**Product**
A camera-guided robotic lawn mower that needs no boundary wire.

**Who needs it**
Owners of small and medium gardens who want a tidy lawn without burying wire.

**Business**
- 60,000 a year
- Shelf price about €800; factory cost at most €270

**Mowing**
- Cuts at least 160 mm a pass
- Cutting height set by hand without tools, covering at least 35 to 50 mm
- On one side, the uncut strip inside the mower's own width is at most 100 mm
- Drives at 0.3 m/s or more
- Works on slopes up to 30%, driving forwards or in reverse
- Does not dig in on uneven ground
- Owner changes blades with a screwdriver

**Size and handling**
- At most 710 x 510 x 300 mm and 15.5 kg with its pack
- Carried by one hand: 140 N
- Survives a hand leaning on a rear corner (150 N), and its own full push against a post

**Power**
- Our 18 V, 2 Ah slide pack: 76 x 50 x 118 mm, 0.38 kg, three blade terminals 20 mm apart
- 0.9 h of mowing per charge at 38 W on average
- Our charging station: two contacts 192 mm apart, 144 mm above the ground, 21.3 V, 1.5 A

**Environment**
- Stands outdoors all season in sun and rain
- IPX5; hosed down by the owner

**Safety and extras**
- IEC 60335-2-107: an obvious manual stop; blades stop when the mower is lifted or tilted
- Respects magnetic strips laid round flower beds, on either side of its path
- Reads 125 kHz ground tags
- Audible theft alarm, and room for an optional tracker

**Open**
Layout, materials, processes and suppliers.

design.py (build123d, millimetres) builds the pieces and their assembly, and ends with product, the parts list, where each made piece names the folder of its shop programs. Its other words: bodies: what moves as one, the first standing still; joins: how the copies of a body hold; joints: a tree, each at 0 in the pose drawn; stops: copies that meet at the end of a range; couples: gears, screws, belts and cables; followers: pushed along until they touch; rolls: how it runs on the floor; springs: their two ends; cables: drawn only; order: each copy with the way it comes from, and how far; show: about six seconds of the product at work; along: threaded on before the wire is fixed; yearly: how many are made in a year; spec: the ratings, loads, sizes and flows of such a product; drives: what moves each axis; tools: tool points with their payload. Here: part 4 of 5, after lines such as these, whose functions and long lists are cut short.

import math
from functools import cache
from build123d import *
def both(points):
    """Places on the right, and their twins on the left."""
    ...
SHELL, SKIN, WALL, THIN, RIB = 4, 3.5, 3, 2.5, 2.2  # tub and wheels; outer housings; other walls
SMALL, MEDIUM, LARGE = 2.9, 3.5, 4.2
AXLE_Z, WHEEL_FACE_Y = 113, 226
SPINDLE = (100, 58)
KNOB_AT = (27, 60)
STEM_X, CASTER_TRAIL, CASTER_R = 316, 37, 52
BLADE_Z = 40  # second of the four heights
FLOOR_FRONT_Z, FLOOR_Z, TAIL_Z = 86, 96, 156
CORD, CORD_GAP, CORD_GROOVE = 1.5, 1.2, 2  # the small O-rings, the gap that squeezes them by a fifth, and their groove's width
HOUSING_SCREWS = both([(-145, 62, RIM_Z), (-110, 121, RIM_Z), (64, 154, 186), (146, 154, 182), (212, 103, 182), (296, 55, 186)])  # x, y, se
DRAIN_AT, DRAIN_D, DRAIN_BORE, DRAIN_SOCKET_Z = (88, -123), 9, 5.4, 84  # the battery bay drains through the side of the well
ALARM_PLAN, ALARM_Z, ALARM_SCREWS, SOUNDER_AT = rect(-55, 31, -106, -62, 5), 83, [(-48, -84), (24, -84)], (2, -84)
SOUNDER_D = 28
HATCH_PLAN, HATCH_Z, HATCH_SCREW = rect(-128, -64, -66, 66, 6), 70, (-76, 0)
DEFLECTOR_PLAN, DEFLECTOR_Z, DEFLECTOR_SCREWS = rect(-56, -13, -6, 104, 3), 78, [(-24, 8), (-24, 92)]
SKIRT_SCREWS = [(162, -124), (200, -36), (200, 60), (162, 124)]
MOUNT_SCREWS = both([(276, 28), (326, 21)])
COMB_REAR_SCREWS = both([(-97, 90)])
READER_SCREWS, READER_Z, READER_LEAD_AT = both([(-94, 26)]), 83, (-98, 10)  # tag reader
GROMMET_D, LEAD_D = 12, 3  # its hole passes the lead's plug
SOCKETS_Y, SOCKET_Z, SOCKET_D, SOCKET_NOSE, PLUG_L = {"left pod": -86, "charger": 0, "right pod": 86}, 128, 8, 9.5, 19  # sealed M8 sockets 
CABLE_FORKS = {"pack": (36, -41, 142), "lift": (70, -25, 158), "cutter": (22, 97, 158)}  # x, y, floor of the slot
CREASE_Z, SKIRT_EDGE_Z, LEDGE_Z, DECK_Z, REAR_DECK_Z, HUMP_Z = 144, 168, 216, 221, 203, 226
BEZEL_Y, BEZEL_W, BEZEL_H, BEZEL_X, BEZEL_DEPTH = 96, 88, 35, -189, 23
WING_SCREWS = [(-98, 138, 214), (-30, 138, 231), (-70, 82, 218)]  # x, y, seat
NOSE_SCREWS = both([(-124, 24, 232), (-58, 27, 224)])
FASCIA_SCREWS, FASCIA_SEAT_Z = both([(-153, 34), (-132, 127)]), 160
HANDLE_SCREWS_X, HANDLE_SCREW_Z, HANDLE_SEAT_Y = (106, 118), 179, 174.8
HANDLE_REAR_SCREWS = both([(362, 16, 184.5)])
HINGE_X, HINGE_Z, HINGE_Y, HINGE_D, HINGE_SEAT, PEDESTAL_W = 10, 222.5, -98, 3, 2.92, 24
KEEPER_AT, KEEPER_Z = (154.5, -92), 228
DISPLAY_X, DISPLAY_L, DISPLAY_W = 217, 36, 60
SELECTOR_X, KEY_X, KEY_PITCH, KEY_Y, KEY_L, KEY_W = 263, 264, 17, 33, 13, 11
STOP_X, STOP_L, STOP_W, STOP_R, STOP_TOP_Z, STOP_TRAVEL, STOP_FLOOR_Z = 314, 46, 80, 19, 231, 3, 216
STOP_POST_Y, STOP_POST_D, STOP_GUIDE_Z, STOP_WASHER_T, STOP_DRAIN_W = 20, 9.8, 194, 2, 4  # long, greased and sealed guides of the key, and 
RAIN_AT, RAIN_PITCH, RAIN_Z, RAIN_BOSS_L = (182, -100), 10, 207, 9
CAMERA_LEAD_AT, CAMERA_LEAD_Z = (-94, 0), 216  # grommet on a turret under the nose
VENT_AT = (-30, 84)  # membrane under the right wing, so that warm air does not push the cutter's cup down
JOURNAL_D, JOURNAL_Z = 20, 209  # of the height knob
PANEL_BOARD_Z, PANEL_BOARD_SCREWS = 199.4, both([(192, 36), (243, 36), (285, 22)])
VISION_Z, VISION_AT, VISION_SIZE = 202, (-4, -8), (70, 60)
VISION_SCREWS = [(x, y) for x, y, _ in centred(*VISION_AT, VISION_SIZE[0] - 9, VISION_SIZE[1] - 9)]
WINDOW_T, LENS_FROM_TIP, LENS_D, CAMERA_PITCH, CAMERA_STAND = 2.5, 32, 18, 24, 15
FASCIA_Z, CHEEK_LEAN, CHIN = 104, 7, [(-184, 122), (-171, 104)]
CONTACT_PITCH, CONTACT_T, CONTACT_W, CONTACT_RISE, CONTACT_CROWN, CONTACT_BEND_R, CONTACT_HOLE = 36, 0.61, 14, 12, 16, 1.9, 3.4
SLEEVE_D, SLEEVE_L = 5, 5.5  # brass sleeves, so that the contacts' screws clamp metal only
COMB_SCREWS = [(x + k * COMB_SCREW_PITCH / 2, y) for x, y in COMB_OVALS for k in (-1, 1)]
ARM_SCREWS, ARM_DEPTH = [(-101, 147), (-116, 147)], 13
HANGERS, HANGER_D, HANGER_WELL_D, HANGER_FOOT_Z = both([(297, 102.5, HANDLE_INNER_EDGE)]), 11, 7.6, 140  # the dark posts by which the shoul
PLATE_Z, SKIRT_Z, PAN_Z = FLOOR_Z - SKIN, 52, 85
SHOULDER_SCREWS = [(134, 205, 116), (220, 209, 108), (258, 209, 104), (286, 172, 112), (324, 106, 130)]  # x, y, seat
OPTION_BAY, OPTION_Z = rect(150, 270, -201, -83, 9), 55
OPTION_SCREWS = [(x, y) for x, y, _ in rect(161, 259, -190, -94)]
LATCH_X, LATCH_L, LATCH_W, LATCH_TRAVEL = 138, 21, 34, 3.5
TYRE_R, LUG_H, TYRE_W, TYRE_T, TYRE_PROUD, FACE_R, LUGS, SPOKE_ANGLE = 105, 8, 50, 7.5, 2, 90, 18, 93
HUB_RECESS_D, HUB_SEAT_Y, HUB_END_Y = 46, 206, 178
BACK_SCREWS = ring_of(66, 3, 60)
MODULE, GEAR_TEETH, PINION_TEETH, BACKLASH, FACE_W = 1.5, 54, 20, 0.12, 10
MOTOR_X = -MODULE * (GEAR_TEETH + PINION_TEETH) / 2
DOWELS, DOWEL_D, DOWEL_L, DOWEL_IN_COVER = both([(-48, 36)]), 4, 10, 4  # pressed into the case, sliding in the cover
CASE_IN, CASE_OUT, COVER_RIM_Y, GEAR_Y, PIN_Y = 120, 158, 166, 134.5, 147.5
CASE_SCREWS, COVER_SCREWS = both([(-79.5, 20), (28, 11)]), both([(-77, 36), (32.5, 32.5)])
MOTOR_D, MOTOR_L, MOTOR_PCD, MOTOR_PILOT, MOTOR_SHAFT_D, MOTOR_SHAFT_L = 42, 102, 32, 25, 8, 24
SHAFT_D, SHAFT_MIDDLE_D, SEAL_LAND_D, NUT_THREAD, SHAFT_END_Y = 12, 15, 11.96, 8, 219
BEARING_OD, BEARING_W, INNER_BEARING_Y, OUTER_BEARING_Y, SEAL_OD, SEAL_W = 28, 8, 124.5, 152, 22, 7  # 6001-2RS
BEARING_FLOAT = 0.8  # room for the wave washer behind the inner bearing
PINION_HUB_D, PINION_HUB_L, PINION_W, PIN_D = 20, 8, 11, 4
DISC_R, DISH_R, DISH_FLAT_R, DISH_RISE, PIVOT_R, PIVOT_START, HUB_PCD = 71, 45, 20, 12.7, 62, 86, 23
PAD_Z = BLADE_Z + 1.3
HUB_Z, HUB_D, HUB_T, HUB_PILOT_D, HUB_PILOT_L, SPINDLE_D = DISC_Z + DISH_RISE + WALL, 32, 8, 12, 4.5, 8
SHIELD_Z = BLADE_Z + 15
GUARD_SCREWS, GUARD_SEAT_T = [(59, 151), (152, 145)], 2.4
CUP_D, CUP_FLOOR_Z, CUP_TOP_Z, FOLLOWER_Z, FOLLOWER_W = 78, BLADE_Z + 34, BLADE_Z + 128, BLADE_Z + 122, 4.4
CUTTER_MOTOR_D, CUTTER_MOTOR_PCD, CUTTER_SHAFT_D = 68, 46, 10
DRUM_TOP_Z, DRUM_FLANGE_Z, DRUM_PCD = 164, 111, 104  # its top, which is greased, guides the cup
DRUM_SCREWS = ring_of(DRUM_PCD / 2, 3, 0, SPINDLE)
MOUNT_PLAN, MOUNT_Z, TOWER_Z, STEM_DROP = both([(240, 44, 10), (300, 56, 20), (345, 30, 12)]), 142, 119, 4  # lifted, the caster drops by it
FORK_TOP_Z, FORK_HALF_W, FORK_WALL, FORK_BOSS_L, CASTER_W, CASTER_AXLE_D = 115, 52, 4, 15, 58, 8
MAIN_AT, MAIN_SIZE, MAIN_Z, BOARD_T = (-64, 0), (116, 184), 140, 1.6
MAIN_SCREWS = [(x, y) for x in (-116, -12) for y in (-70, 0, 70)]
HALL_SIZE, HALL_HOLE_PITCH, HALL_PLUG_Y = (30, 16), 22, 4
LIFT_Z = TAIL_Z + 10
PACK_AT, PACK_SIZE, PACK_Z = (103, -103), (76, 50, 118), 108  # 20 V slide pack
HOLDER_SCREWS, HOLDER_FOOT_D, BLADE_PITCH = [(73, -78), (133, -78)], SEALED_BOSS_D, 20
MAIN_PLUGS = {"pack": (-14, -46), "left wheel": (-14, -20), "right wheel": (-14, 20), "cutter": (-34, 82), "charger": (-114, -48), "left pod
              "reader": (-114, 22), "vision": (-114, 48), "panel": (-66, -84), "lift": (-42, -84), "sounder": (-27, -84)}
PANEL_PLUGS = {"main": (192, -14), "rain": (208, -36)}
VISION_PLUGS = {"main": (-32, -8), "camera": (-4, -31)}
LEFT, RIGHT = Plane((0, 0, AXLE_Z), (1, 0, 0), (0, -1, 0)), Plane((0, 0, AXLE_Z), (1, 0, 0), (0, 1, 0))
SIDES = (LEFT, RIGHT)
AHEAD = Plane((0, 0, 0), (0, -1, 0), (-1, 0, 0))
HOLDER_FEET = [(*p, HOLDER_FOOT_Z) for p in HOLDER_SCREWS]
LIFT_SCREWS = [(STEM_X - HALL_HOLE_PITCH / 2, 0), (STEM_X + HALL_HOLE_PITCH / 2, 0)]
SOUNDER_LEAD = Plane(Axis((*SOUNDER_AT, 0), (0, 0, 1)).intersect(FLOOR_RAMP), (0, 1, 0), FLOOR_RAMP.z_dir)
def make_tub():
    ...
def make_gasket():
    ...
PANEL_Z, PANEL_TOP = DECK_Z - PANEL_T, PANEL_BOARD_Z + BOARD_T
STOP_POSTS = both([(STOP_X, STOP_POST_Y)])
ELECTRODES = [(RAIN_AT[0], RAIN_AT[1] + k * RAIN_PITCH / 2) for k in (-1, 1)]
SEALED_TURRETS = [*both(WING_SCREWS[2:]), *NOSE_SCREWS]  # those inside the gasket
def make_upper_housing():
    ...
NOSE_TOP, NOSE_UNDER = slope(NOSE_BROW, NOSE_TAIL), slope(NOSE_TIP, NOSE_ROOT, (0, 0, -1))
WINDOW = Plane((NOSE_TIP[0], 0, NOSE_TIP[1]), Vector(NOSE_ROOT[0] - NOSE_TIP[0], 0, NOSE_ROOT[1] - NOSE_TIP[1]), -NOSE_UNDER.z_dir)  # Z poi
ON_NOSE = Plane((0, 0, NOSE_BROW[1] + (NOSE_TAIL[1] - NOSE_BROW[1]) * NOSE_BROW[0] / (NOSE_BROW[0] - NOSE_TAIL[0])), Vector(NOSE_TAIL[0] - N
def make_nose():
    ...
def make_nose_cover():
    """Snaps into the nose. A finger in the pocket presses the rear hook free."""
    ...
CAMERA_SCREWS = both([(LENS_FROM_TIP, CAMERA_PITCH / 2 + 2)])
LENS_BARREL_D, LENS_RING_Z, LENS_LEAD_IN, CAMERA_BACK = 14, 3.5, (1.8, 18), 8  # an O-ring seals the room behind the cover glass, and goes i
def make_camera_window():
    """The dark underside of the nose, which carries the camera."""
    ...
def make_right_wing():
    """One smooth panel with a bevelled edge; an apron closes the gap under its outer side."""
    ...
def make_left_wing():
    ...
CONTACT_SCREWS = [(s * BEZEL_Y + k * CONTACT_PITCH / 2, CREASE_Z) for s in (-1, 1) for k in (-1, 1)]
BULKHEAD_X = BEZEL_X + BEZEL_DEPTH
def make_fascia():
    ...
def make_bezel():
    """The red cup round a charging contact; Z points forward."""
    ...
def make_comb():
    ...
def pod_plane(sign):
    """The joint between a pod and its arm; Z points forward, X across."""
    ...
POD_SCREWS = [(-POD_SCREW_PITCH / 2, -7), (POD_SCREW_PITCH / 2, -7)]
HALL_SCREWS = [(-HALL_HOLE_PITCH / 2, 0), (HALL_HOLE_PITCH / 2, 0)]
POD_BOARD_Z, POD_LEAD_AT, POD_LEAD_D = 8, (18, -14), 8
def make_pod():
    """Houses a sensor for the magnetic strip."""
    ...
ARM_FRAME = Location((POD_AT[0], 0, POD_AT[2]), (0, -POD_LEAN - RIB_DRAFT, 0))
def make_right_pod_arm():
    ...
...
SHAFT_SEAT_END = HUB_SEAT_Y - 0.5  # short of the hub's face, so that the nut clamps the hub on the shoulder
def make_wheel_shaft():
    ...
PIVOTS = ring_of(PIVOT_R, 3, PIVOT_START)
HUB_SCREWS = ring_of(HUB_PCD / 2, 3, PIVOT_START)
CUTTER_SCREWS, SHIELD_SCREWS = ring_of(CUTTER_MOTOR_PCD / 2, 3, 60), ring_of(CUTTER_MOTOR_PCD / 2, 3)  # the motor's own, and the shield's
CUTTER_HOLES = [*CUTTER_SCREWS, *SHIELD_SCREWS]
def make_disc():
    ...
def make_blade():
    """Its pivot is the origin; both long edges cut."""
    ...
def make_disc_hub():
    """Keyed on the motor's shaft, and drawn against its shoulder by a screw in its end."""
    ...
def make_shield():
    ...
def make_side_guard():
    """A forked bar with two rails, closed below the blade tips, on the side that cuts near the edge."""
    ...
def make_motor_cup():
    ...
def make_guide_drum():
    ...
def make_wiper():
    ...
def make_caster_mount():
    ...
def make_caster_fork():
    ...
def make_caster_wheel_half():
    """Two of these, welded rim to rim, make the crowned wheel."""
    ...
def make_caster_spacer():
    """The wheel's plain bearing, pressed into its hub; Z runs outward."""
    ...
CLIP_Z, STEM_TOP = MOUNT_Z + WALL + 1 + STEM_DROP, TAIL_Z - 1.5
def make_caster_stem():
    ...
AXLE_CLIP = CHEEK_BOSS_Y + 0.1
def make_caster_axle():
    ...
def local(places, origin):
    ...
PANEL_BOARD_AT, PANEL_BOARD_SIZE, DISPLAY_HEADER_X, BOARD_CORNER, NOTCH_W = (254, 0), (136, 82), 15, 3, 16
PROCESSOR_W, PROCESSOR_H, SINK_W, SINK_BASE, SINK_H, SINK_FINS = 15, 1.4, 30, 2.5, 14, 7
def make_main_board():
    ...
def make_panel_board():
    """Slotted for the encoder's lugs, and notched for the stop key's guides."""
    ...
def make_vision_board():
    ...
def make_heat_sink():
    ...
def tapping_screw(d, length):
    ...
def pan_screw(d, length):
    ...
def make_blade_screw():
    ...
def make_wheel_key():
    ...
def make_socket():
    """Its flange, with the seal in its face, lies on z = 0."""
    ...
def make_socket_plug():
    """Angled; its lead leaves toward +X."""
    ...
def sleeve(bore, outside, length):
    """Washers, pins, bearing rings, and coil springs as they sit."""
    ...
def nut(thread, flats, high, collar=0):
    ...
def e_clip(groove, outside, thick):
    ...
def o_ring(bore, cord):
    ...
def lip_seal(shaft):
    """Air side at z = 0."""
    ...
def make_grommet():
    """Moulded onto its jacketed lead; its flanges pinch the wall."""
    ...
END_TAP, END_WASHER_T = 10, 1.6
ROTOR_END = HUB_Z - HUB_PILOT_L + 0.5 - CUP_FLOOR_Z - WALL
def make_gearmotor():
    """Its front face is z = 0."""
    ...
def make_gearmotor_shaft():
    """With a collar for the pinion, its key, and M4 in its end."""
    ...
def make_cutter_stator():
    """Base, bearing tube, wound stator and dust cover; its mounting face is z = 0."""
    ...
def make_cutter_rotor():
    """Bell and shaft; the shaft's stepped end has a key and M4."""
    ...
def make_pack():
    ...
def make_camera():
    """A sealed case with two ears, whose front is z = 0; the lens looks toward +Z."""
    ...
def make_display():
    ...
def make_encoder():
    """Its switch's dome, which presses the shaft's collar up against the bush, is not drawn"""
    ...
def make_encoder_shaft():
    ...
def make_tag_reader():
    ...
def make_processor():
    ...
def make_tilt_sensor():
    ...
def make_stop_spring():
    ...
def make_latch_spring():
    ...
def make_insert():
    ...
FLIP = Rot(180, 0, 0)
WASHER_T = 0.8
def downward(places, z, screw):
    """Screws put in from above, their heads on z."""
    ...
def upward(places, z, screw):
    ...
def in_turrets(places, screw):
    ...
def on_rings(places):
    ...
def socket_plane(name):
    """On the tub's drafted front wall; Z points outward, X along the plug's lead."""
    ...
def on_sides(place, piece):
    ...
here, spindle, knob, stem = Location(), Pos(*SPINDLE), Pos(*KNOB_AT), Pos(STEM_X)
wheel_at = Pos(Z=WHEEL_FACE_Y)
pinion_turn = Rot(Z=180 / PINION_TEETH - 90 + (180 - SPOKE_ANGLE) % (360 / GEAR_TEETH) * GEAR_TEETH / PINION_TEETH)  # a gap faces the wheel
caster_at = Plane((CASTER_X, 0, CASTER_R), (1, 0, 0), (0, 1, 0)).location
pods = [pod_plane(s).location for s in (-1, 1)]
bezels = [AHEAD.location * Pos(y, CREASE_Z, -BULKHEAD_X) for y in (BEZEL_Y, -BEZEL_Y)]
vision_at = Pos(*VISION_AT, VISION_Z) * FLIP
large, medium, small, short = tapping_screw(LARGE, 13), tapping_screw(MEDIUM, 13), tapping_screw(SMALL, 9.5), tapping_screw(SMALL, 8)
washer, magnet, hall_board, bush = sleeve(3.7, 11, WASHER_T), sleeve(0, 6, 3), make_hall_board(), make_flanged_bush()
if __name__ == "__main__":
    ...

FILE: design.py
    inner_ring, outer_ring = sleeve(SHAFT_D, 17.1, BEARING_W), sleeve(17.3, BEARING_OD, BEARING_W)
    pod, bezel, contact, keypad, terminal, blade = make_pod(), make_bezel(), make_charging_contact(), make_keypad(), make_pack_terminal(), make_blade()
    half, spacer, grommet, blade_screw = make_caster_wheel_half(), make_caster_spacer(), make_grommet(), make_blade_screw()
    sockets, end_washer, small_washer, small_nut = [socket_plane(name).location for name in SOCKETS_Y], sleeve(4.3, 12, END_WASHER_T), sleeve(3.2, 7, 0.5), nut(3, 5.5, 2.4)

    assembly = Compound(children=[
        here * make_tub(),  # Tub-1
        here * make_gasket(),  # Gasket-1
        here * make_upper_housing(),  # Upper housing-1
        *in_turrets(HOUSING_SCREWS, large),  # Housing screw
        *[at * make_socket() for at in sockets],  # Socket
        *[at * Pos(Z=-SHELL) * FLIP * nut(SOCKET_D, 10, 2.5) for at in sockets],  # Socket nut
        *[at * make_socket_plug() for at in sockets],  # Socket plug
        *[at * grommet for at in (Pos(*READER_LEAD_AT, FLOOR_FRONT_Z) * FLIP, SOUNDER_LEAD.location, Pos(*CAMERA_LEAD_AT, CAMERA_LEAD_Z))],  # Grommet
        *on_rings([*SEALED_TURRETS, *HOLDER_FEET]),  # Boss O-ring
        Pos(*VENT_AT, DECK_Z - SKIN) * FLIP * sleeve(0, 12, 0.3),  # Vent-1

        *on_sides(here, make_gear_case()),  # Gear case
        *on_sides(Pos(MOTOR_X, 0, CASE_IN - 0.75), o_ring(44, 2.5)),  # Drive O-ring
        *on_sides(Pos(MOTOR_X, 0, CASE_IN), make_gearmotor()),  # Gearmotor
        *on_sides(Pos(MOTOR_X, 0, CASE_IN) * pinion_turn, make_gearmotor_shaft()),  # Gearmotor shaft
        *[side.location * Pos(*p, CASE_IN + WALL) * pan_screw(4, 10) for side in SIDES for p in MOTOR_SCREWS],  # Motor screw
        *on_sides(Pos(MOTOR_X, 0, PINION_Y) * pinion_turn, make_pinion()),  # Pinion
        *on_sides(Pos(MOTOR_X, 0, PINION_Y + PINION_HUB_L + PINION_W), end_washer),  # End washer
        *on_sides(Pos(MOTOR_X, 0, PINION_Y + PINION_HUB_L + PINION_W + END_WASHER_T), pan_screw(4, 10)),  # End screw
        *[side.location * Pos(*p, CASE_IN + WALL) * large for side in SIDES for p in CASE_SCREWS],  # Case screw
        *[side.location * Pos(Z=y) * outer_ring for side in SIDES for y in (INNER_BEARING_Y, OUTER_BEARING_Y)],  # Bearing outer ring
        *[side.location * Pos(Z=y) * inner_ring for side in SIDES for y in (INNER_BEARING_Y, OUTER_BEARING_Y)],  # Bearing inner ring
        *on_sides(Pos(Z=INNER_BEARING_Y - BEARING_FLOAT), sleeve(22.5, 27.5, BEARING_FLOAT)),  # Wave washer
        *on_sides(Rot(Z=SPOKE_ANGLE), make_wheel_shaft()),  # Wheel shaft
        *on_sides(Rot(Z=SPOKE_ANGLE), make_wheel_key()),  # Wheel key
        *on_sides(Rot(Z=SPOKE_ANGLE), make_wheel_gear()),  # Wheel gear
        *on_sides(Rot(Z=SPOKE_ANGLE) * Pos(0, 11, PIN_Y) * Rot(X=90), sleeve(0, PIN_D, 22)),  # Gear pin
        *[side.location * Pos(*p, CASE_OUT - DOWEL_L) * sleeve(0, DOWEL_D, DOWEL_L) for side in SIDES for p in DOWELS],  # Dowel
        *on_sides(here, make_gear_cover()),  # Gear cover
        *on_sides(Pos(Z=COVER_BOSS_END) * FLIP, lip_seal(SEAL_LAND_D)),  # Shaft seal
        *[side.location * Pos(*p, CASE_OUT + WALL) * small for side in SIDES for p in COVER_SCREWS],  # Cover screw
        *on_sides(wheel_at * Rot(Z=SPOKE_ANGLE), make_wheel()),  # Wheel
        *on_sides(wheel_at * Rot(Z=SPOKE_ANGLE + 90), make_wheel_hub()),  # Wheel hub
        *on_sides(wheel_at, make_tyre()),  # Tyre
        *on_sides(wheel_at * Rot(Z=SPOKE_ANGLE), make_wheel_back()),  # Wheel back
        *[side.location * wheel_at * Rot(Z=SPOKE_ANGLE) * s for side in SIDES for s in upward(BACK_SCREWS, TYRE_IN, medium)],  # Back screw
        *on_sides(Pos(Z=HUB_SEAT_Y), sleeve(8.4, 24, 2)),  # Wheel washer
        *on_sides(Pos(Z=HUB_SEAT_Y + 2), nut(NUT_THREAD, 13, 6.8, 2.4)),  # Wheel nut
        *on_sides(wheel_at * Rot(Z=SPOKE_ANGLE), make_wheel_cap()),  # Wheel cap

        spindle * Pos(Z=FLOOR_Z + SHELL) * make_wiper(),  # Wiper-1
        spindle * make_guide_drum(),  # Guide drum-1
        *downward(DRUM_SCREWS, DRUM_FLANGE_Z + WALL, medium),  # Drum screw
        knob * make_height_cam(),  # Height cam-1
        knob * make_knob_shaft(),  # Knob shaft-1
        knob * make_height_knob(),  # Height knob-1
        knob * Pos(Z=DECK_Z - 1.3) * o_ring(JOURNAL_D, 2),  # Knob O-ring-1
        *upward([KNOB_AT], KNOB_FOOT + 5, medium),  # Knob screw
        spindle * make_motor_cup(),  # Motor cup-1
        spindle * Pos(Z=CUP_FLOOR_Z - SEAL_W) * lip_seal(CUTTER_SHAFT_D),  # Spindle seal-1
        *[spindle * s for s in downward(CUTTER_HOLES, CUP_FLOOR_Z + WALL - CORD_GAP / 2, o_ring(4.5, CORD))],  # Cup O-ring
        spindle * Pos(Z=CUP_FLOOR_Z + WALL) * make_cutter_stator(),  # Cutter motor-1
        spindle * Pos(Z=CUP_FLOOR_Z + WALL) * make_cutter_rotor(),  # Cutter rotor-1
        spindle * Pos(Z=HUB_Z) * make_disc_hub(),  # Disc hub-1
        spindle * Pos(Z=HUB_Z - HUB_PILOT_L - END_WASHER_T) * end_washer,  # End washer-3
        *upward([SPINDLE], HUB_Z - HUB_PILOT_L - END_WASHER_T, pan_screw(4, 10)),  # End screw
        *[spindle * s for s in upward(CUTTER_SCREWS, CUP_FLOOR_Z, pan_screw(4, 8))],  # Cutter screw
        here * make_shield(),  # Shield-1
        *[spindle * s for s in upward(SHIELD_SCREWS, CUP_FLOOR_Z - WALL, pan_screw(4, 10))],  # Shield screw
        spindle * make_disc(),  # Disc-1
        *[spindle * s for s in upward(HUB_SCREWS, HUB_Z - WALL, pan_screw(4, 10))],  # Disc screw
        *[spindle * s for s in upward(PIVOTS, PAD_Z, make_insert())],  # Insert
        *[spindle * Rot(Z=PIVOT_START + 120 * k) * Pos(PIVOT_R, 0, BLADE_Z) * blade for k in range(3)],  # Blade
        *[spindle * s for s in upward(PIVOTS, BLADE_Z, blade_screw)],  # Blade screw
        here * make_side_guard(),  # Side guard-1
        *upward(GUARD_SCREWS, SHIELD_Z - GUARD_SEAT_T, tapping_screw(MEDIUM, 9.5)),  # Guard screw

        here * make_caster_mount(),  # Caster mount-1
        *upward(MOUNT_SCREWS, TAIL_Z - WALL, large),  # Mount screw
        stem * Pos(Z=MOUNT_Z + WALL) * bush,  # Stem bush-1
        stem * Pos(Z=TOWER_Z) * FLIP * bush,  # Stem bush-2
        stem * make_caster_stem(),  # Caster stem-1
        stem * Pos(Z=CLIP_Z) * e_clip(9, 18.5, 1.1),  # Stem clip-1
        stem * Pos(Z=STEM_TOP - 3) * magnet,  # Magnet-1
        here * make_caster_fork(),  # Caster fork-1
        stem * Pos(Z=FORK_TOP_Z - FORK_BOSS_L - 1.2) * sleeve(5.3, 15, 1.2),  # Fork washer-1
        *upward([(STEM_X, 0)], FORK_TOP_Z - FORK_BOSS_L - 1.2, pan_screw(5, 10)),  # Fork screw
        *[caster_at * turn * half for turn in (here, Rot(Y=180))],  # Caster wheel half
        *[caster_at * turn * spacer for turn in (here, Rot(Y=180))],  # Caster spacer
        caster_at * make_caster_axle(),  # Caster axle-1
        caster_at * Pos(Z=AXLE_CLIP) * e_clip(7, 14, 0.9),  # Axle clip-1

        here * make_nose(),  # Nose-1
        ON_NOSE.location * make_nose_cover(),  # Nose cover-1
        WINDOW.location * make_camera_window(),  # Camera window-1
        WINDOW.location * Pos(LENS_FROM_TIP, 0, 0.1) * sleeve(0, LENS_D, 1),  # Lens glass-1
        WINDOW.location * Pos(LENS_FROM_TIP, 0, LENS_RING_Z + CORD_GROOVE / 2) * o_ring(LENS_BARREL_D, CORD),  # Lens O-ring-1
        WINDOW.location * Pos(LENS_FROM_TIP, 0, CAMERA_STAND) * FLIP * make_camera(),  # Camera-1
        *[WINDOW.location * s for s in downward(CAMERA_SCREWS, CAMERA_STAND + 1.2, short)],  # Camera screw
        *in_turrets(NOSE_SCREWS, large),  # Nose screw
        here * make_right_wing(),  # Right wing-1
        here * make_left_wing(),  # Left wing-1

        *in_turrets(both(WING_SCREWS), large),  # Wing screw

        here * make_fascia(),  # Fascia-1
        *upward(FASCIA_SCREWS, FASCIA_SEAT_Z - WALL, large),  # Fascia screw
        *[at * bezel for at in bezels],  # Bezel
        *[at * Pos(Z=THIN) * contact for at in bezels],  # Charging contact
        *[AHEAD.location * Pos(*p, THIN + CONTACT_T - BULKHEAD_X) * pan_screw(3, 10) for p in CONTACT_SCREWS],  # Contact screw
        *[AHEAD.location * Pos(*p, THIN - BULKHEAD_X) * FLIP * sleeve(3.2, SLEEVE_D, SLEEVE_L) for p in CONTACT_SCREWS],  # Contact sleeve
        *[AHEAD.location * Pos(*p, THIN - BULKHEAD_X - SLEEVE_L) * FLIP * small_washer for p in CONTACT_SCREWS],  # Contact washer
        *[AHEAD.location * Pos(*p, THIN - BULKHEAD_X - SLEEVE_L - 0.5) * FLIP * small_nut for p in CONTACT_SCREWS],  # Contact nut
        here * make_comb(),  # Comb-1
        *upward(COMB_SCREWS, FASCIA_Z - WALL, medium),  # Comb screw
        *upward(COMB_REAR_SCREWS, FLOOR_FRONT_Z - WALL, large),  # Comb rear screw
        ARM_FRAME * make_left_pod_arm(),  # Left pod arm-1
        ARM_FRAME * make_right_pod_arm(),  # Right pod arm-1
        *upward(both(ARM_SCREWS)[::-1], FASCIA_Z - WALL, medium),  # Arm screw
        *[at * pod for at in pods],  # Pod
        *[at * s for at in pods for s in upward(POD_SCREWS, -THIN, medium)],  # Pod screw
        *[at * Pos(Z=POD_BOARD_Z) * FLIP * hall_board for at in pods],  # Hall board
        Pos(STEM_X, 0, LIFT_Z) * hall_board,  # Hall board-3
        *[at * s for at in pods for s in upward(HALL_SCREWS, POD_BOARD_Z - BOARD_T, short)],  # Hall screw
        *downward(LIFT_SCREWS, LIFT_Z + BOARD_T, short),  # Hall screw

        here * make_handle_frame(),  # Handle frame-1
        *[side.location * Pos(x, (HANDLE_SCREW_Z - AXLE_Z) * side.y_dir.Z, HANDLE_SEAT_Y + 2.4) * tapping_screw(LARGE, 16) for side in SIDES for x in HANDLE_SCREWS_X],  # Handle screw
        *in_turrets(HANDLE_REAR_SCREWS, large),  # Handle rear screw
        here * make_skirt(),  # Skirt-1
        *upward(SKIRT_SCREWS, PLATE_Z, large),  # Skirt screw
        *in_turrets(HANGERS, medium),  # Hanger screw
        here * make_right_shoulder(),  # Right shoulder-1
        here * make_left_shoulder(),  # Left shoulder-1
        *in_turrets(both(SHOULDER_SCREWS), large),  # Shoulder screw
        here * make_option_cover(),  # Option cover-1
        *upward(OPTION_SCREWS, OPTION_Z, medium),  # Option screw
        here * make_alarm_hatch(),  # Alarm hatch-1
        Pos(*SOUNDER_AT, ALARM_Z) * sleeve(0, SOUNDER_D, 4.5),  # Sounder-1
        *upward(ALARM_SCREWS, ALARM_Z - THIN, small),  # Alarm screw
        Pos(READER_SCREWS[0][0], 0, READER_Z) * make_tag_reader(),  # Tag reader-1
        *upward(READER_SCREWS, READER_Z - BOARD_T, short),  # Reader screw
        here * make_front_hatch(),  # Front hatch-1
        *upward([HATCH_SCREW], HATCH_Z + 2, small),  # Hatch screw
        here * make_deflector(),  # Deflector-1
        *upward(DEFLECTOR_SCREWS, DEFLECTOR_Z, small),  # Deflector screw

        here * make_pack_holder(),  # Pack holder-1
        *downward(HOLDER_SCREWS, PACK_SEAT_Z, tapping_screw(MEDIUM, 25)),  # Holder screw
        *[Pos(x, y + TERMINAL_T / 2, TERMINAL_Z) * Rot(X=90) * terminal for x, y in TERMINALS],  # Pack terminal
        Pos(*DRAIN_AT, DRAIN_SOCKET_Z - CORD_GROOVE / 2) * o_ring(DRAIN_D, CORD),  # Drain O-ring-1
        Pos(Z=HOLDER_TOP_Z) * make_bay_seal(),  # Bay seal-1
        Pos(*PACK_AT, PACK_Z) * make_pack(),  # Battery pack-1
        here * make_battery_lid(),  # Battery lid-1
        Pos(HINGE_X, HINGE_Y + 50, HINGE_Z) * Rot(X=90) * sleeve(0, HINGE_D, 100),  # Hinge pin-1
        here * make_latch_button(),  # Latch button-1
        here * make_latch_bolt(),  # Latch bolt-1
        *upward([(LATCH_X, LATCH_Y)], LID_CEILING - 5.15, small),  # Latch screw
        Pos(LATCH_SPRING[0], LATCH_Y, LATCH_SPRING[2]) * Rot(Y=90) * make_latch_spring(),  # Latch spring-1
        Pos(*KEEPER_AT, KEEPER_Z) * washer,  # Keeper washer-1
        *downward([KEEPER_AT], KEEPER_Z + WASHER_T, medium),  # Keeper screw

        Pos(Z=PANEL_Z) * make_panel_overlay(),  # Panel overlay-1
        Pos(DISPLAY_X, 0, PANEL_Z) * make_display_window(),  # Display window-1
        *[Pos(KEY_X, y, PANEL_TOP) * keypad for y in (-KEY_Y, KEY_Y)],  # Keypad
        Pos(SELECTOR_X) * make_selector(),  # Selector-1
        Pos(SELECTOR_X, 0, PANEL_Z - CORD_GROOVE / 2) * o_ring(9.5, CORD),  # Selector O-ring-1
        here * make_stop_key(),  # Stop key-1
        Pos(STOP_X, 0, STOP_MAGNET_TOP - 3) * magnet,  # Magnet-2
        here * make_stop_yoke(),  # Stop yoke-1
        *downward(STOP_POSTS, STOP_SPRING_Z, make_stop_spring()),  # Stop spring
        *downward(STOP_POSTS, STOP_FLOOR_Z, sleeve(10.5, 20, STOP_WASHER_T)),  # Stop washer
        *downward(STOP_POSTS, STOP_FLOOR_Z - CORD_GROOVE / 2, o_ring(9.5, CORD)),  # Stop O-ring
        *upward(STOP_POSTS, STOP_YOKE_Z, large),  # Stop screw
        *downward(ELECTRODES, RAIN_Z, pan_screw(3, 16)),  # Rain electrode
        *[s for lower in (0, 2.9) for s in upward(ELECTRODES, RAIN_Z - RAIN_BOSS_L - lower, small_nut)],  # Electrode nut
        *upward(ELECTRODES, RAIN_Z - RAIN_BOSS_L - 2.4, small_washer),  # Electrode washer
        Pos(*PANEL_BOARD_AT, PANEL_BOARD_Z) * make_panel_board(),  # Panel board-1
        Pos(DISPLAY_X, 0, PANEL_TOP) * make_display(),  # Display-1
        Pos(SELECTOR_X, 0, PANEL_TOP + ENCODER_SEAT) * make_encoder(),  # Encoder-1
        Pos(SELECTOR_X, 0, PANEL_TOP + ENCODER_SEAT) * make_encoder_shaft(),  # Encoder shaft-1
        *upward(PANEL_BOARD_SCREWS, PANEL_BOARD_Z, small),  # Panel screw
        vision_at * make_vision_board(),  # Vision board-1
        vision_at * Pos(Z=BOARD_T) * make_processor(),  # Vision processor-1
        vision_at * Pos(Z=BOARD_T + PROCESSOR_H) * make_heat_sink(),  # Heat sink-1
        *upward(VISION_SCREWS, VISION_Z - BOARD_T, small),  # Vision screw
        Pos(*MAIN_AT, MAIN_Z) * make_main_board(),  # Main board-1
        Pos(*MAIN_AT, MAIN_Z + BOARD_T) * make_tilt_sensor(),  # Tilt sensor-1
        *downward(MAIN_SCREWS, MAIN_Z + BOARD_T, small),  # Main screw
    ])


# ---------------------------------------------------------------- product
BLACK, GREY, ORANGE, RED, GREEN, SILVER = "#1d1d1f plastic", "#3a3a3c plastic", "#f26a0e plastic", "#d8202a plastic", "#1c6b3a plastic", "#c9cacc paint"
MADE = {
    "Tub": ("PP-GF30", "#2b2b2d plastic"), "Upper housing": ("ASA", "#2b2b2d plastic"), "Gasket": ("silicone", "white rubber"),
    "Gear case": ("PA6-GF30", "#2b2b2d plastic"), "Gear cover": ("PA6-GF30", "#2b2b2d plastic"), "Wheel hub": ("zinc", "zinc"), "Wheel gear": ("zinc", "zinc"), "Pinion": ("steel C45", "blackened steel"),
    "Wheel shaft": ("stainless steel 303", "stainless steel"), "Wheel": ("PP-GF30", ORANGE), "Wheel back": ("PP-GF30", BLACK), "Tyre": ("TPE", "black rubber"), "Wheel cap": ("ASA", "#111112 plastic"),
    "Wiper": ("rubber EPDM", "black rubber"), "Guide drum": ("PA6-GF30", BLACK), "Height cam": ("acetal (POM)", "white plastic"), "Knob shaft": ("acetal (POM)", "white plastic"), "Height knob": ("ASA", BLACK),
    "Motor cup": ("PP-GF30", BLACK), "Disc hub": ("aluminium 6061-T6", "aluminium"), "Shield": ("PP-GF30", "#2b2b2d plastic"), "Disc": ("PA6-GF30", GREY), "Blade": ("stainless steel 420", "stainless steel"), "Side guard": ("PP-GF30", BLACK),
    "Caster mount": ("PA6-GF30", BLACK), "Caster stem": ("stainless steel 303", "stainless steel"), "Caster fork": ("PA6-GF30", BLACK), "Caster wheel half": ("PP-GF30", BLACK), "Caster spacer": ("acetal (POM)", ORANGE), "Caster axle": ("stainless steel 304", "stainless steel"),
    "Nose": ("PC-ABS", SILVER), "Nose cover": ("PC", BLACK), "Camera window": ("PC", "#14161c plastic"), "Right wing": ("ASA", ORANGE), "Left wing": ("ASA", ORANGE),
    "Fascia": ("ASA", "#2b2b2d plastic"), "Bezel": ("PC", RED), "Charging contact": ("phosphor bronze", "nickel"), "Comb": ("PP-GF30", BLACK), "Left pod arm": ("PP-GF30", BLACK), "Right pod arm": ("PP-GF30", BLACK), "Pod": ("PP-GF30", "#2b2b2d plastic"),
    "Handle frame": ("aluminium A380", SILVER), "Skirt": ("PP-GF30", ORANGE), "Right shoulder": ("PP-GF30", GREY), "Left shoulder": ("PP-GF30", GREY),
    "Option cover": ("PP-GF30", BLACK), "Alarm hatch": ("ASA", GREY), "Front hatch": ("PP-GF30", GREY), "Deflector": ("PP-GF30", GREY),
    "Pack holder": ("PA6-GF30 V0", BLACK), "Pack terminal": ("brass C260", "tin"), "Battery lid": ("ASA", "#2b2b2d plastic"), "Latch button": ("ASA", ORANGE), "Latch bolt": ("acetal (POM)", BLACK), "Latch spring": ("stainless steel 304", "stainless steel"),
    "Panel overlay": ("PC", "#35302e plastic"), "Display window": ("PC", "clear"), "Keypad": ("TPE", "light grey rubber"), "Selector": ("ABS", "chrome"), "Stop key": ("ASA", RED), "Stop yoke": ("ASA", BLACK), "Stop spring": ("stainless steel 304", "stainless steel"),
    "Bay seal": ("foam", "black rubber"),  # closed-cell EPDM
    "Main board": ("FR4", GREEN), "Panel board": ("FR4", GREEN), "Vision board": ("FR4", GREEN), "Hall board": ("FR4", GREEN), "Heat sink": ("aluminium 6063-T6", "aluminium"),
}
# The ISO 7045 screws have a patch of thread lock. All that stands in the wet is stainless
STANDARD = {
    "TAPPING 4.2x13": ["Housing screw", "Case screw", "Mount screw", "Nose screw", "Wing screw", "Fascia screw", "Comb rear screw", "Handle rear screw", "Skirt screw", "Shoulder screw", "Stop screw"], "TAPPING 4.2x16": ["Handle screw"],
    "TAPPING 3.5x13": ["Back screw", "Drum screw", "Knob screw", "Comb screw", "Arm screw", "Pod screw", "Option screw", "Keeper screw", "Hanger screw"], "TAPPING 3.5x9.5": ["Guard screw"], "TAPPING 3.5x25": ["Holder screw"],
    "TAPPING 2.9x9.5": ["Cover screw", "Alarm screw", "Hatch screw", "Deflector screw", "Panel screw", "Vision screw", "Main screw", "Latch screw"],
    "TAPPING 2.9x8": ["Camera screw", "Hall screw", "Reader screw"],
    "ISO7045 M3x10": ["Contact screw"], "ISO7045 M4x8": ["Cutter screw"], "ISO7045 M4x10": ["Motor screw", "Shield screw", "Disc screw", "End screw"], "ISO7045 M5x10": ["Fork screw"],
    "ISO4032 M3": ["Contact nut", "Electrode nut"], "ISO7040 M8": ["Wheel nut"], "ISO7089 M3": ["Contact washer", "Electrode washer"], "ISO7089 M10": ["Stop washer"], "INSERT M4x6": ["Insert"], "DIN6799 9": ["Stem clip"], "DIN6799 7": ["Axle clip"], "ISO2338 4x22": ["Gear pin"], "ISO2338 4x10": ["Dowel"],
    "ORING 44x2.5": ["Drive O-ring"], "ORING 20x2": ["Knob O-ring"], "ORING 9x1.5": ["Drain O-ring"], "ORING 14x1.5": ["Lens O-ring"], "ORING 4.5x1.5": ["Boss O-ring", "Cup O-ring"], "MAGNET 6x3": ["Magnet"],
}
GEARMOTOR = "brushless planetary gear motor 42 mm, 18 V 15 W, 46:1, 81 rpm, 1.3 N m, with Hall sensors"
CUTTER_MOTOR = "brushless outer-rotor motor 68 mm, 18 V 70 W, 2800 rpm, 0.25 N m, with ball bearings and Hall sensors"
BEARING = "sealed ball bearing 6001-2RS, 12 x 28 x 8"
ENCODER = "incremental encoder with sprung push switch, 0.5 stroke, 6 N, 20 clicks, D shaft 6 x 20"
SOFT_RING = "O-ring 9.5 x 1.5, EPDM 40 Shore A, with silicone grease"  # for the stems that a finger moves and a spring brings back


def unit(name, material, finish, grams, **more):
    return {"bought": name, "material": material, "finish": finish, "grams": grams, **more}


def thread(d, pitch, at, z0, z1, male=False):
    return {"male": male, "d": d, "pitch": pitch, "from": [*at, z0], "to": [*at, z1]}


pieces = {name: {"folder": name.lower().replace(" ", "_"), "material": material, "finish": finish} for name, (material, finish) in MADE.items()}
pieces |= {name: {"bought": size} for size, names in STANDARD.items() for name in names}
pieces |= {
    "Gearmotor": unit(GEARMOTOR, "steel", "zinc steel", 680, threads=[thread(4, 0.7, p, 0, -8) for p in local(MOTOR_SCREWS, (MOTOR_X, 0))]),
    "Gearmotor shaft": unit(GEARMOTOR, "steel", "steel", 14, threads=[thread(4, 0.7, (0, 0), MOTOR_SHAFT_L, MOTOR_SHAFT_L - END_TAP)]),
    "Cutter motor": unit(CUTTER_MOTOR, "aluminium", "aluminium", 270, threads=[thread(4, 0.7, p, 0, 5.8) for p in CUTTER_HOLES]),
    "Cutter rotor": unit(CUTTER_MOTOR, "steel", "steel", 150, threads=[thread(4, 0.7, (0, 0), ROTOR_END, ROTOR_END + END_TAP)]),
    "Encoder": unit(ENCODER, "zinc steel", "zinc steel", 4.5), "Encoder shaft": unit(ENCODER, "aluminium", "aluminium", 1.4),
    "Battery pack": unit("lithium-ion slide pack 18 V 2 Ah, 5 cells, with protection board and thermistor", "PC-ABS", BLACK, 380),
    "Camera": unit("sealed camera IP67 with potted lead, 1080p HDR, 140 degree lens, 5 V 1 W", "aluminium", BLACK, 20), "Lens glass": unit("cover glass 18 x 1", "glass", "clear", 0.6),
    "Display": unit("graphic LCD module 128 x 64, SPI, 3.3 V, with backlight", "glass", "#dfe3e6 plastic", 24),
    "Vision processor": unit("vision processor with neural unit and stacked memory, BGA 15 x 15, 2 W", "epoxy", BLACK, 1),
    "Tilt sensor": unit("motion sensor with three-axis accelerometer and gyroscope, LGA 3 x 2.5 x 0.8, 3.3 V", "epoxy", BLACK, 0.02),
    "Tag reader": unit("potted RFID reader module 125 kHz with coil, 5 V", "FR4", GREEN, 14), "Sounder": unit("piezo sounder 28 mm, 3 to 24 V", "PBT", BLACK, 4),
    "Bearing outer ring": unit(BEARING, "steel", "steel", 15), "Bearing inner ring": unit(BEARING, "steel", "steel", 6), "Hinge pin": unit("knurled hinge pin 3 x 100", "stainless steel", "stainless steel", 5.6),
    "Shaft seal": unit("rotary shaft seal 12 x 22 x 7, type AS, nbr", "rubber", "black rubber", 4.1), "Spindle seal": unit("rotary shaft seal 10 x 22 x 7, type AS, nbr", "rubber", "black rubber", 4.4),
    "Stem bush": unit("flanged plain bush 12 x 14 x 12, flange 20, plastic", "filled pa6 with solid lubricant", "dark grey plastic", 0.94),
    "Grommet": unit(f"push-in rubber grommet on a {LEAD_D} mm lead, for a {GROMMET_D} mm hole, 3.5 to 4 mm panel", "rubber", "black rubber", 1, flexible=True),
    "Socket": unit("panel socket M8, 3 poles, keyed, IP67, 4 A, with face seal and leads", "brass", "nickel", 6, threads=[thread(SOCKET_D, 0.5, (0, 0), 0, -SHELL - 5, True), thread(SOCKET_D, 1, (0, 0), 2.5, SOCKET_NOSE, True)]),
    "Socket nut": unit("lock nut M8 x 0.5, 10 across flats", "brass", "nickel", 0.8, threads=[thread(SOCKET_D, 0.5, (0, 0), 0, 2.5)]),
    "Socket plug": unit("angled plug M8, 3 poles, keyed, IP67, 4 A, moulded on its lead", "TPU", BLACK, 4, threads=[thread(SOCKET_D, 1, (0, 0), 3, SOCKET_NOSE)]),
    "Rain electrode": unit("self-sealing pan head screw M3 x 16, with a silicone O-ring in its head", "stainless steel", "stainless steel", 1.2, threads=[thread(3, 0.5, (0, 0), 0, -16, True)]),
    "Contact sleeve": unit("round spacer 3.2 x 5 x 5.5", "brass", "nickel", 0.5), "Wheel key": unit("parallel key DIN 6885 A 3 x 3 x 20", "stainless steel", "stainless steel", 1.4),
    "Wave washer": unit("wave spring washer for a 28 mm bearing, 22.5 x 27.5 x 0.3, 2 high when free, 50 N", "spring steel", "blackened steel", 0.5),
    "Wheel washer": unit("large washer DIN 9021 8.4 x 24 x 2", "stainless steel", "stainless steel", 6.2), "End washer": unit("heavy washer DIN 7349 4.3 x 12 x 1.6", "stainless steel", "stainless steel", 1.2),
    "Blade screw": unit("pan head shoulder screw M4 x 5.5, shoulder 6 x 1.3, with thread lock", "stainless steel", "stainless steel", 1.9, threads=[thread(4, 0.7, (0, 0), BLADE_Z - PAD_Z, BLADE_Z - PAD_Z - 5.5, True)]),
    "Fork washer": unit("large washer DIN 9021 5.3 x 15 x 1.2", "stainless steel", "stainless steel", 1.5),
    "Keeper washer": unit("large washer DIN 9021 3.7 x 11 x 0.8", "stainless steel", "stainless steel", 0.5),
    "Selector O-ring": unit(SOFT_RING, "rubber EPDM", "black rubber", 0.07), "Stop O-ring": unit(SOFT_RING, "rubber EPDM", "black rubber", 0.07),
    "Vent": unit("self-adhesive membrane vent on a polyester carrier, 12 mm", "PET", "white plastic", 0.05),
}
pieces["Bezel"]["inside"] = BLACK
pieces["Wheel shaft"]["threads"] = [thread(NUT_THREAD, 1.25, (0, 0), SHAFT_SEAT_END + 2.5, SHAFT_END_Y, True)]


def copies(name, *numbers):
    return [f"{name}-{n}" for n in numbers]


def first(name, count, skip=0):
    return copies(name, *range(skip + 1, skip + count + 1))


UP, DOWN, FRONT, BACK = [0, 0, 1], [0, 0, -1], [-1, 0, 0], [1, 0, 0]


def put(names, way, travel=60):
    return {"put": [names] if isinstance(names, str) else names, "from": list(way), "travel": travel}


def group(name, base, *steps):
    return {"group": name, "steps": [{"put": [base] if isinstance(base, str) else base}, *steps]}


def drive_steps(n, name):
    """Builds one wheel drive on the tub. The case is greased, and closed on a bead of liquid gasket that is not drawn"""
    out, inward = list(SIDES[n - 1].z_dir), list(-SIDES[n - 1].z_dir)
    turned_by = lambda angle: list(SIDES[n - 1].x_dir * math.cos(math.radians(angle)) + SIDES[n - 1].y_dir * math.sin(math.radians(angle)))
    bearing = lambda k: [f"Bearing outer ring-{2 * n - 2 + k}", f"Bearing inner ring-{2 * n - 2 + k}"]
    return [group(f"{name} motor unit", f"Gear case-{n}", put(first("Dowel", 2, 2 * n - 2), out, 20), put([f"Gearmotor-{n}", f"Gearmotor shaft-{n}"], inward, 40), put(first("Motor screw", 4, 4 * n - 4), out),
                  put(f"Pinion-{n}", out), put(f"End washer-{n}", out), put(f"End screw-{n}", out)),
            put(f"Drive O-ring-{n}", out), put(f"@{name} motor unit", out, 120), put(first("Case screw", 4, 4 * n - 4), out), put(f"Wave washer-{n}", out),
            group(f"{name} shaft", f"Wheel shaft-{n}", put(f"Wheel gear-{n}", out, 100), put(f"Gear pin-{n}", turned_by(SPOKE_ANGLE + 90), 30), put(bearing(1), inward, 20), put(bearing(2), out, 80)), put(f"@{name} shaft", out),
            group(f"{name} cover", f"Gear cover-{n}", put(f"Shaft seal-{n}", out, 20)), put(f"@{name} cover", out, 80), put(first("Cover screw", 4, 4 * n - 4), out, 30), put(f"Wheel key-{n}", turned_by(SPOKE_ANGLE + 90), 10)]


def wheel_steps(n, name):
    out, inward = SIDES[n - 1].z_dir, -SIDES[n - 1].z_dir
    return [group(f"{name} wheel", f"Wheel-{n}", {"put": [f"Tyre-{n}"], "in_place": "poured"}, put(f"Wheel hub-{n}", inward, 40), put(f"Wheel back-{n}", inward, 20), put(first("Back screw", 3, 3 * n - 3), inward, 20)),
            put(f"@{name} wheel", out, 80), put(f"Wheel washer-{n}", out, 30), put(f"Wheel nut-{n}", out, 30), put(f"Wheel cap-{n}", out, 30)]


def pod_steps(n, name):
    back = list(-pod_plane(2 * n - 3).z_dir)
    return [group(f"{name} pod", f"Pod-{n}", put(f"Hall board-{n}", back, 20), put(first("Hall screw", 2, 2 * n - 2), back, 20), put(f"{name.title()} pod arm-1", back, 20), put(first("Pod screw", 2, 2 * n - 2), back, 16)),
            put(f"@{name} pod", DOWN), put(first("Arm screw", 2, 2 * n - 2), DOWN, 30)]


SOCKET_WAY = socket_plane("charger").z_dir
# All leads of the tub are plugged in before the top goes on. The top is plugged in while it is held 150 above the tub, the fascia while it is held 100 below its place
order = [
    {"put": ["Tub-1"]}, put(first("Socket", 3), SOCKET_WAY, 20), put(first("Socket nut", 3), -SOCKET_WAY, 6), *drive_steps(1, "left"), *drive_steps(2, "right"),
    put("Grommet-1", DOWN, 20), put("Tag reader-1", DOWN, 30), put(first("Reader screw", 2), DOWN, 40),
    put("Grommet-2", SOUNDER_LEAD.z_dir, 20), group("alarm", "Alarm hatch-1", put("Sounder-1", UP, 10)), put("@alarm", DOWN, 40), put(first("Alarm screw", 2), DOWN, 30),
    put("Wiper-1", UP, 100), put("Guide drum-1", UP, 100), put(first("Drum screw", 3), UP, 80), put("Height cam-1", UP),
    group("cup", "Motor cup-1", put("Spindle seal-1", DOWN, 30), put(first("Cup O-ring", 6), UP, 110), put(["Cutter motor-1", "Cutter rotor-1"], UP, 130), put(first("Cutter screw", 3), DOWN, 30),
          put("Disc hub-1", DOWN, 30), put("End washer-3", DOWN, 10), put("End screw-3", DOWN, 20)), put("@cup", UP, 150),
    group("holder", "Pack holder-1", put(first("Pack terminal", 3), UP, 120), put("Bay seal-1", UP, 10)),
    put(["Drain O-ring-1", *first("Boss O-ring", 2, 6)], UP, 100), put("@holder", UP, 100), put(first("Holder screw", 2), UP, 130),
    group("main", "Main board-1", put("Tilt sensor-1", UP, 10)), put("@main", UP), put(first("Main screw", 6), UP), put("Hall board-3", UP), put(copies("Hall screw", 5, 6), UP), put("Gasket-1", UP, 20),
    group("top", "Upper housing-1", put("Grommet-3", UP, 20), put("Vent-1", DOWN, 60), put(first("Boss O-ring", 6), UP, 20),
          group("nose", "Nose-1", put("Nose cover-1", NOSE_TOP.z_dir, 20),
                group("window", "Camera window-1", put("Lens glass-1", NOSE_UNDER.z_dir, 10), put("Lens O-ring-1", WINDOW.z_dir, 20), put("Camera-1", WINDOW.z_dir, 30), put(first("Camera screw", 2), WINDOW.z_dir, 20)), put("@window", NOSE_UNDER.z_dir, 40)),
          put("@nose", UP, 80), put(first("Nose screw", 4), DOWN, 100), put(["Right wing-1", "Left wing-1"], UP), put(first("Wing screw", 6), DOWN, 100),
          put("Knob O-ring-1", UP, 50), put("Height knob-1", UP), put("Knob shaft-1", DOWN, 70), put("Knob screw-1", DOWN, 80),
          put("Selector O-ring-1", UP, 20), put("Panel overlay-1", UP, 20), put("Display window-1", UP, 20), put("Keeper washer-1", UP, 20), put("Keeper screw-1", UP, 30),
          put(first("Rain electrode", 2), UP, 50), put(first("Electrode nut", 2), DOWN), put(first("Electrode washer", 2), DOWN), put(first("Electrode nut", 2, 2), DOWN),
          put(first("Keypad", 2), DOWN, 70), group("panel", "Panel board-1", put("Display-1", UP, 20), put(["Encoder-1", "Encoder shaft-1"], UP, 20)), put("@panel", DOWN, 80), put(first("Panel screw", 6), DOWN), put("Selector-1", UP, 30),
          put(first("Stop O-ring", 2), UP, 20), put(first("Stop washer", 2), UP, 20), put(first("Stop spring", 2), UP, 30), put("Stop key-1", UP, 50),
          group("yoke", "Stop yoke-1", put("Magnet-2", UP, 10)), put("@yoke", DOWN), put(first("Stop screw", 2), DOWN, 70),
          group("vision", "Vision board-1", put("Vision processor-1", DOWN, 10), put("Heat sink-1", DOWN, 10)), put("@vision", DOWN, 70), put(first("Vision screw", 4), DOWN, 70)),
    put("@top", UP, 100), put(first("Housing screw", 12), DOWN, 110),
    group("fascia", "Fascia-1", put(first("Bezel", 2), FRONT, 40), put(first("Contact sleeve", 4), FRONT, 40), put(first("Charging contact", 2), FRONT, 40), put(first("Contact screw", 4), FRONT, 40),
          put(first("Contact washer", 4), BACK, 6), put(first("Contact nut", 4), BACK, 6), *pod_steps(1, "left"), *pod_steps(2, "right")),
    put(first("Socket plug", 3), SOCKET_WAY, 20), put("@fascia", DOWN, 100), put(first("Fascia screw", 4), DOWN, 80), put("Comb-1", DOWN, 70), put([*first("Comb screw", 8), *first("Comb rear screw", 2)], DOWN),
    put("Handle frame-1", UP, 90), put(copies("Handle screw", 1, 2), LEFT.z_dir, 30), put(copies("Handle screw", 3, 4), RIGHT.z_dir, 30), put(first("Handle rear screw", 2), DOWN, 30),
    group("mount", "Caster mount-1", put("Stem bush-1", UP, 30), put("Stem bush-2", DOWN, 20), put("Caster stem-1", DOWN), {"put": ["Stem clip-1"], "path": [[-12, 0, 0], [0, 0, 20]]}, put("Magnet-1", UP, 10)),
    put("@mount", DOWN), put(first("Mount screw", 4), DOWN, 70), put("Caster fork-1", DOWN, 30), put("Fork washer-1", DOWN, 70), put("Fork screw-1", DOWN, 80),
    group("caster wheel", "Caster wheel half-1", put("Caster wheel half-2", LEFT.z_dir, 20), put("Caster spacer-1", RIGHT.z_dir, 30), put("Caster spacer-2", LEFT.z_dir, 30)),
    put("@caster wheel", DOWN, 80), put("Caster axle-1", LEFT.z_dir, 125), put("Axle clip-1", FRONT, 12),
    group("skirt", "Skirt-1", put(["Right shoulder-1", "Left shoulder-1"], UP), put(first("Shoulder screw", 10), DOWN, 90)), put("@skirt", DOWN, 170), put(first("Skirt screw", 4), DOWN), put(first("Hanger screw", 2), DOWN, 140),
    put("Option cover-1", DOWN, 20), put(first("Option screw", 4), DOWN, 20), put("Front hatch-1", DOWN), put("Hatch screw-1", DOWN, 30), put("Deflector-1", DOWN, 40), put(first("Deflector screw", 2), DOWN, 30),
    put("Shield-1", DOWN, 40), put(first("Shield screw", 3), DOWN, 50),
    group("disc", "Disc-1", put(first("Insert", 3), DOWN, 10), put(first("Blade", 3), DOWN, 10), put(first("Blade screw", 3), DOWN, 12)), put("@disc", DOWN, 30), put(first("Disc screw", 3), DOWN, 30),
    put("Side guard-1", DOWN, 40), put(first("Guard screw", 2), DOWN, 50), *wheel_steps(1, "left"), *wheel_steps(2, "right"), put("Battery pack-1", UP, 140),
    group("lid", "Battery lid-1", put("Latch button-1", UP, 20), group("bolt", "Latch bolt-1", put("Latch spring-1", UP, 10)), put("@bolt", DOWN, 40), put("Latch screw-1", DOWN, 40)),
    {"put": ["@lid"], "path": [[-2, 0, 0], [0, 0, 50]]}, put("Hinge pin-1", LEFT.z_dir, 110),
]


def wheel_body(n):
    return [*[f"{name}-{n}" for name in ("Wheel", "Tyre", "Wheel back", "Wheel cap", "Wheel nut", "Wheel washer", "Wheel hub", "Wheel key", "Wheel shaft", "Wheel gear", "Gear pin")], *first("Bearing inner ring", 2, 2 * n - 2), *first("Back screw", 3, 3 * n - 3)]


def joint(name, kind, on, at, axis, **more):
    return {"name": name, "type": kind, "on": on, "moves": name, "at": list(at), "axis": list(axis), **more}


def lead(d, finish, *points):
    """A cable through points (x, y, z), on the frame unless a fourth item names a body."""
    spots = [Vector(p[:3]) for p in points]
    ways = [(spots[min(k + 1, len(spots) - 1)] - spots[max(k - 1, 0)]).normalized() for k in range(len(spots))]
    return {"d": d, "finish": finish, "through": [[p[3] if len(p) > 3 else "frame", list(p[:3]), list(way)] for p, way in zip(points, ways)]}


def cores(count, *points):
    """Single wires side by side: plus, minus and signal."""
    return [lead(1.1, f"{colour} rubber", *[tuple(Vector(p) + Vector(shift)) for p in points]) for colour, shift in (("red", (0.5, -0.5, 0)), ("black", (-0.5, 0, 0.5)), ("yellow", (0, 0.5, -0.5)))[:count]]


def fork(name, rise):
    x, y, floor = CABLE_FORKS[name]
    return x, y, floor + rise


def at_socket(name, out, along=0, aside=0):
    return tuple(socket_plane(name).from_local_coords((along, aside, out)))


def plug(name, rise=14):
    """The last stretch of a lead, down into its plug on the main board."""
    return [(*MAIN_PLUGS[name], MAIN_Z + BOARD_T + rise), (*MAIN_PLUGS[name], MAIN_Z + BOARD_T)]

# Rails: pack 18 V (21 V full), 10 A fuse, through the power switch to the three bridges; 5 V 2 A from a step-down converter that the pack or the dock feeds, which the on/off key or the dock
#   starts and the controller holds on; from it a switched 5 V to vision board, camera, motors' Hall sensors and tag reader, and 3.3 V 0.5 A to controller, radio and panel.
#   Dock 21.3 V, limited to 1.5 A, from the two contacts through a diode and the charge switch to the pack. The controller reads the charge current and the pack's thermistor,
#   charges between 0 and 45 C only, and ends at 21 V.
# Left and right gearmotor (0.9 A, 2 A peak): a DRV8313 each, with its own shunt and a trip at 2 A; one eight-core lead each, with the three phases and the Hall sensors. They brake by shorted windings.
# Cutter motor (4.7 A, 7 A peak): gate drivers and six MOSFETs, with their own shunt and a trip at 7 A; one eight-core lead with a slack loop over the cup.
# Stop key: two Hall switches on the panel board, in the panel lead; one clears a latch that opens the power switch of all three bridges until a new start, the other tells the controller.
#   A watchdog opens it too if the controller hangs.
# Tilt sensor: on the main board, fed with 3.3 V; past 20 degrees the controller stops the blades.
# Lift and strip sensors: controller inputs, three wires each. Rain electrodes: through the panel board. Camera: to the vision board. Sounder and tag reader: their own leads.
# The leads of pods and contacts end in sealed plugs outside the tub. Those of panel and vision board have a service loop.
# Ring lugs under the nuts, the boards' plugs and conformal coat, ties in the forks and the potting of pods and terminals are not drawn
cables = [
    *[lead(d, finish, (x, y, TERMINAL_Z - TAB_L), (x, y + 4, 80), (x, -73, 82), (x, -66.3, 96), (x - 1, -65, 110), (x - 12, -52 + 3 * k, 126), (56, -41, 142 + 3 * k), fork("pack", 2 + 3 * k),
           (14, -46 + 4 * k, 163 + 2 * k), (-8, -46 + 4 * k, 167), *[(px, py + 4 * k, z) for px, py, z in plug("pack", 12)])
      for (x, y), (k, d, finish) in zip(TERMINALS, ((0, 2.8, "red rubber"), (2, 1.5, "yellow rubber"), (1, 2.8, "black rubber")))],
    *[lead(4, "black rubber", (MOTOR_X, s * (CASE_IN - MOTOR_L), AXLE_Z), (MOTOR_X + 3.5, s * 9.5, AXLE_Z), (MOTOR_X + 14, s * 5.5, AXLE_Z), (-10, s * 13, 119), (12, s * 20, 140), (8, s * 20, 163), (-7, s * 20, 166), *plug(name, 11))
      for s, name in ((-1, "left wheel"), (1, "right wheel"))],
    lead(5, "black rubber", (*SPINDLE, CUP_FLOOR_Z + WALL + 38, "deck"), (*SPINDLE, 170, "deck"), (93, 72, 206), (68, 93, 204), (44, 97, 172), fork("cutter", 7), (2, 95, 173), (-22, 88, 183), *plug("cutter", 20)),
    *[lead(2, "red rubber" if s > 0 else "black rubber", (BULKHEAD_X + 6, s * (BEZEL_Y - CONTACT_PITCH / 2), CREASE_Z), (-152, s * 68, 140), (-150, s * 56, 124), (-141, s * 44, 116), (-141, s * 28, 118), (-158, s * 14, 126), (-162, s * 8, 148),
           (-152, s * 1.2, 153), at_socket("charger", PLUG_L - 4.5, 14, -s)) for s in (-1, 1)],
    *[lead(1.6, colour, at_socket("charger", -SHELL - 5, 0, s), (-121.5, -5 + s, 129 + s), (-122, -16, 130 + s), (-126, -30 + s, 136), (-126, -36 + s, 154), (-118, -44 + s, 163), *[(x, y + s, z) for x, y, z in plug("charger", 12)])
      for s, colour in ((-1, "red rubber"), (1, "black rubber"))],
    *[lead(LEAD_D, "black rubber", *[tuple(pod_plane(s).from_local_coords((s * x, y, z))) for x, y, z in ((0, -HALL_PLUG_Y - 5, 4), (2, -16, 4), (11, -18, 3.5), (*POD_LEAD_AT, -2), (*POD_LEAD_AT, -9))],
           (-116, s * 156, 70), (-106, s * 147, 83), (-104, s * 138.8, 87.5), (-106, s * 129, 92), (-114, s * 118, 106), (-124, s * 116, 134), (-136, s * 114, 146), (-149, s * 112, 138), at_socket(name, PLUG_L - 4.5, 14))
      for s, name in ((-1, "left pod"), (1, "right pod"))],
    *[wire for s, name in ((-1, "left pod"), (1, "right pod")) for wire in cores(3, at_socket(name, -SHELL - 5), (-114, s * 89, SOCKET_Z), (-96, s * 101, 130), (-90, s * 101, 150), (-95, s * 90, 163), *plug(name, 12))],
    lead(4, "grey rubber", (*PANEL_PLUGS["main"], PANEL_BOARD_Z), (190, -14, 186), (182, -16, 160), (160, -22, 130), (128, -26, 124), (104, -26, 146), (92, -28, 172), (66, -30, 180), (30, -36, 181), (0, -58, 182), (-52, -78, 176), *plug("panel", 16)),
    *cores(3, (STEM_X, HALL_PLUG_Y + 3, LIFT_Z + BOARD_T + 2), (STEM_X - 2, HALL_PLUG_Y + 8, 172), (296, 8, 181), (220, -8, 174), (150, -10, 166), (100, -18, 161), fork("lift", 2.5), (46, -33, 163), (10, -62, 163), (-32, -80, 167), *plug("lift")),
    lead(LEAD_D, "black rubber", (*SOUNDER_AT, ALARM_Z + 4.5), tuple(SOUNDER_LEAD.origin), tuple(SOUNDER_LEAD.offset(-12).origin), (4, -84, 140), (-4, -84, 162), (-20, -84, 164), *plug("sounder", 10)),
    lead(LEAD_D, "black rubber", (*READER_LEAD_AT, READER_Z), (*READER_LEAD_AT, 96), (-108, 16, 112), (-123, 20, 126), (-126.5, 22, 142), (-123, 22, 160), *plug("reader", 12)),
    lead(4, "grey rubber", (*VISION_PLUGS["main"], VISION_Z - BOARD_T), (-33, -8, 188), (-44, -12, 172), (-66, -30, 166), (-92, -44, 165), (-112, -28, 165), (-102, -4, 166), (-70, 12, 166), (-56, 34, 168), (-76, 54, 170), (-102, 52, 170), *plug("vision", 16)),
    lead(LEAD_D, "black rubber", tuple(WINDOW.from_local_coords((LENS_FROM_TIP + 6, 0, CAMERA_STAND + CAMERA_BACK))), (-180, 0, 239), (-160, 0, 238), (-120, 0, 228), (-102, 0, 227), (*CAMERA_LEAD_AT, CAMERA_LEAD_Z + 3), (*CAMERA_LEAD_AT, 204),
         (-90, -3, 186), (-76, -14, 178), (-50, -32, 176), (-12, -34, 178), (*VISION_PLUGS["camera"], 190), (*VISION_PLUGS["camera"], VISION_Z - BOARD_T)),
    *[lead(1.5, "black rubber", (x + 3.5, y, RAIN_Z - RAIN_BOSS_L - 2.7), (x + 9, y + 2, 192), (x + 13, y + 14, 184), (204, -48, 184), (*PANEL_PLUGS["rain"], 192), (*PANEL_PLUGS["rain"], PANEL_BOARD_Z)) for x, y in ELECTRODES],
]

GEAR_RATIO = GEAR_TEETH / PINION_TEETH
product = {
    "name": "Camera-guided robotic lawn mower",
    "yearly": 60000,
    "pieces": pieces,
    "bodies": {
        "frame": ["Tub-1"], "left wheel": wheel_body(1), "right wheel": wheel_body(2),
        **{f"{name} motor": [f"{piece}-{n}" for piece in ("Pinion", "End washer", "End screw", "Gearmotor shaft")] for n, name in ((1, "left"), (2, "right"))},
        "height knob": ["Height knob-1", "Knob shaft-1", "Knob screw-1", "Height cam-1"],
        "deck": ["Motor cup-1", "Spindle seal-1", *first("Cup O-ring", 6), "Cutter motor-1", *first("Cutter screw", 3), "Shield-1", "Side guard-1", *first("Shield screw", 3), *first("Guard screw", 2)],
        "spindle": ["Cutter rotor-1", "Disc hub-1", "End washer-3", "End screw-3", "Disc-1", *first("Disc screw", 3), *first("Insert", 3), *first("Blade screw", 3)],
        **{f"blade {n}": [f"Blade-{n}"] for n in (1, 2, 3)},
        "caster swivel": ["Caster stem-1", "Stem clip-1", "Magnet-1", "Caster fork-1", "Fork washer-1", "Fork screw-1", "Caster axle-1", "Axle clip-1"],
        "caster roll": [*first("Caster wheel half", 2), *first("Caster spacer", 2)],
        "lid": ["Battery lid-1", "Latch spring-1"], "latch": ["Latch button-1", "Latch bolt-1", "Latch screw-1"], "pack": ["Battery pack-1"],
        "stop key": ["Stop key-1", "Stop yoke-1", "Magnet-2", *first("Stop screw", 2)], "selector": ["Selector-1", "Encoder shaft-1"],
    },
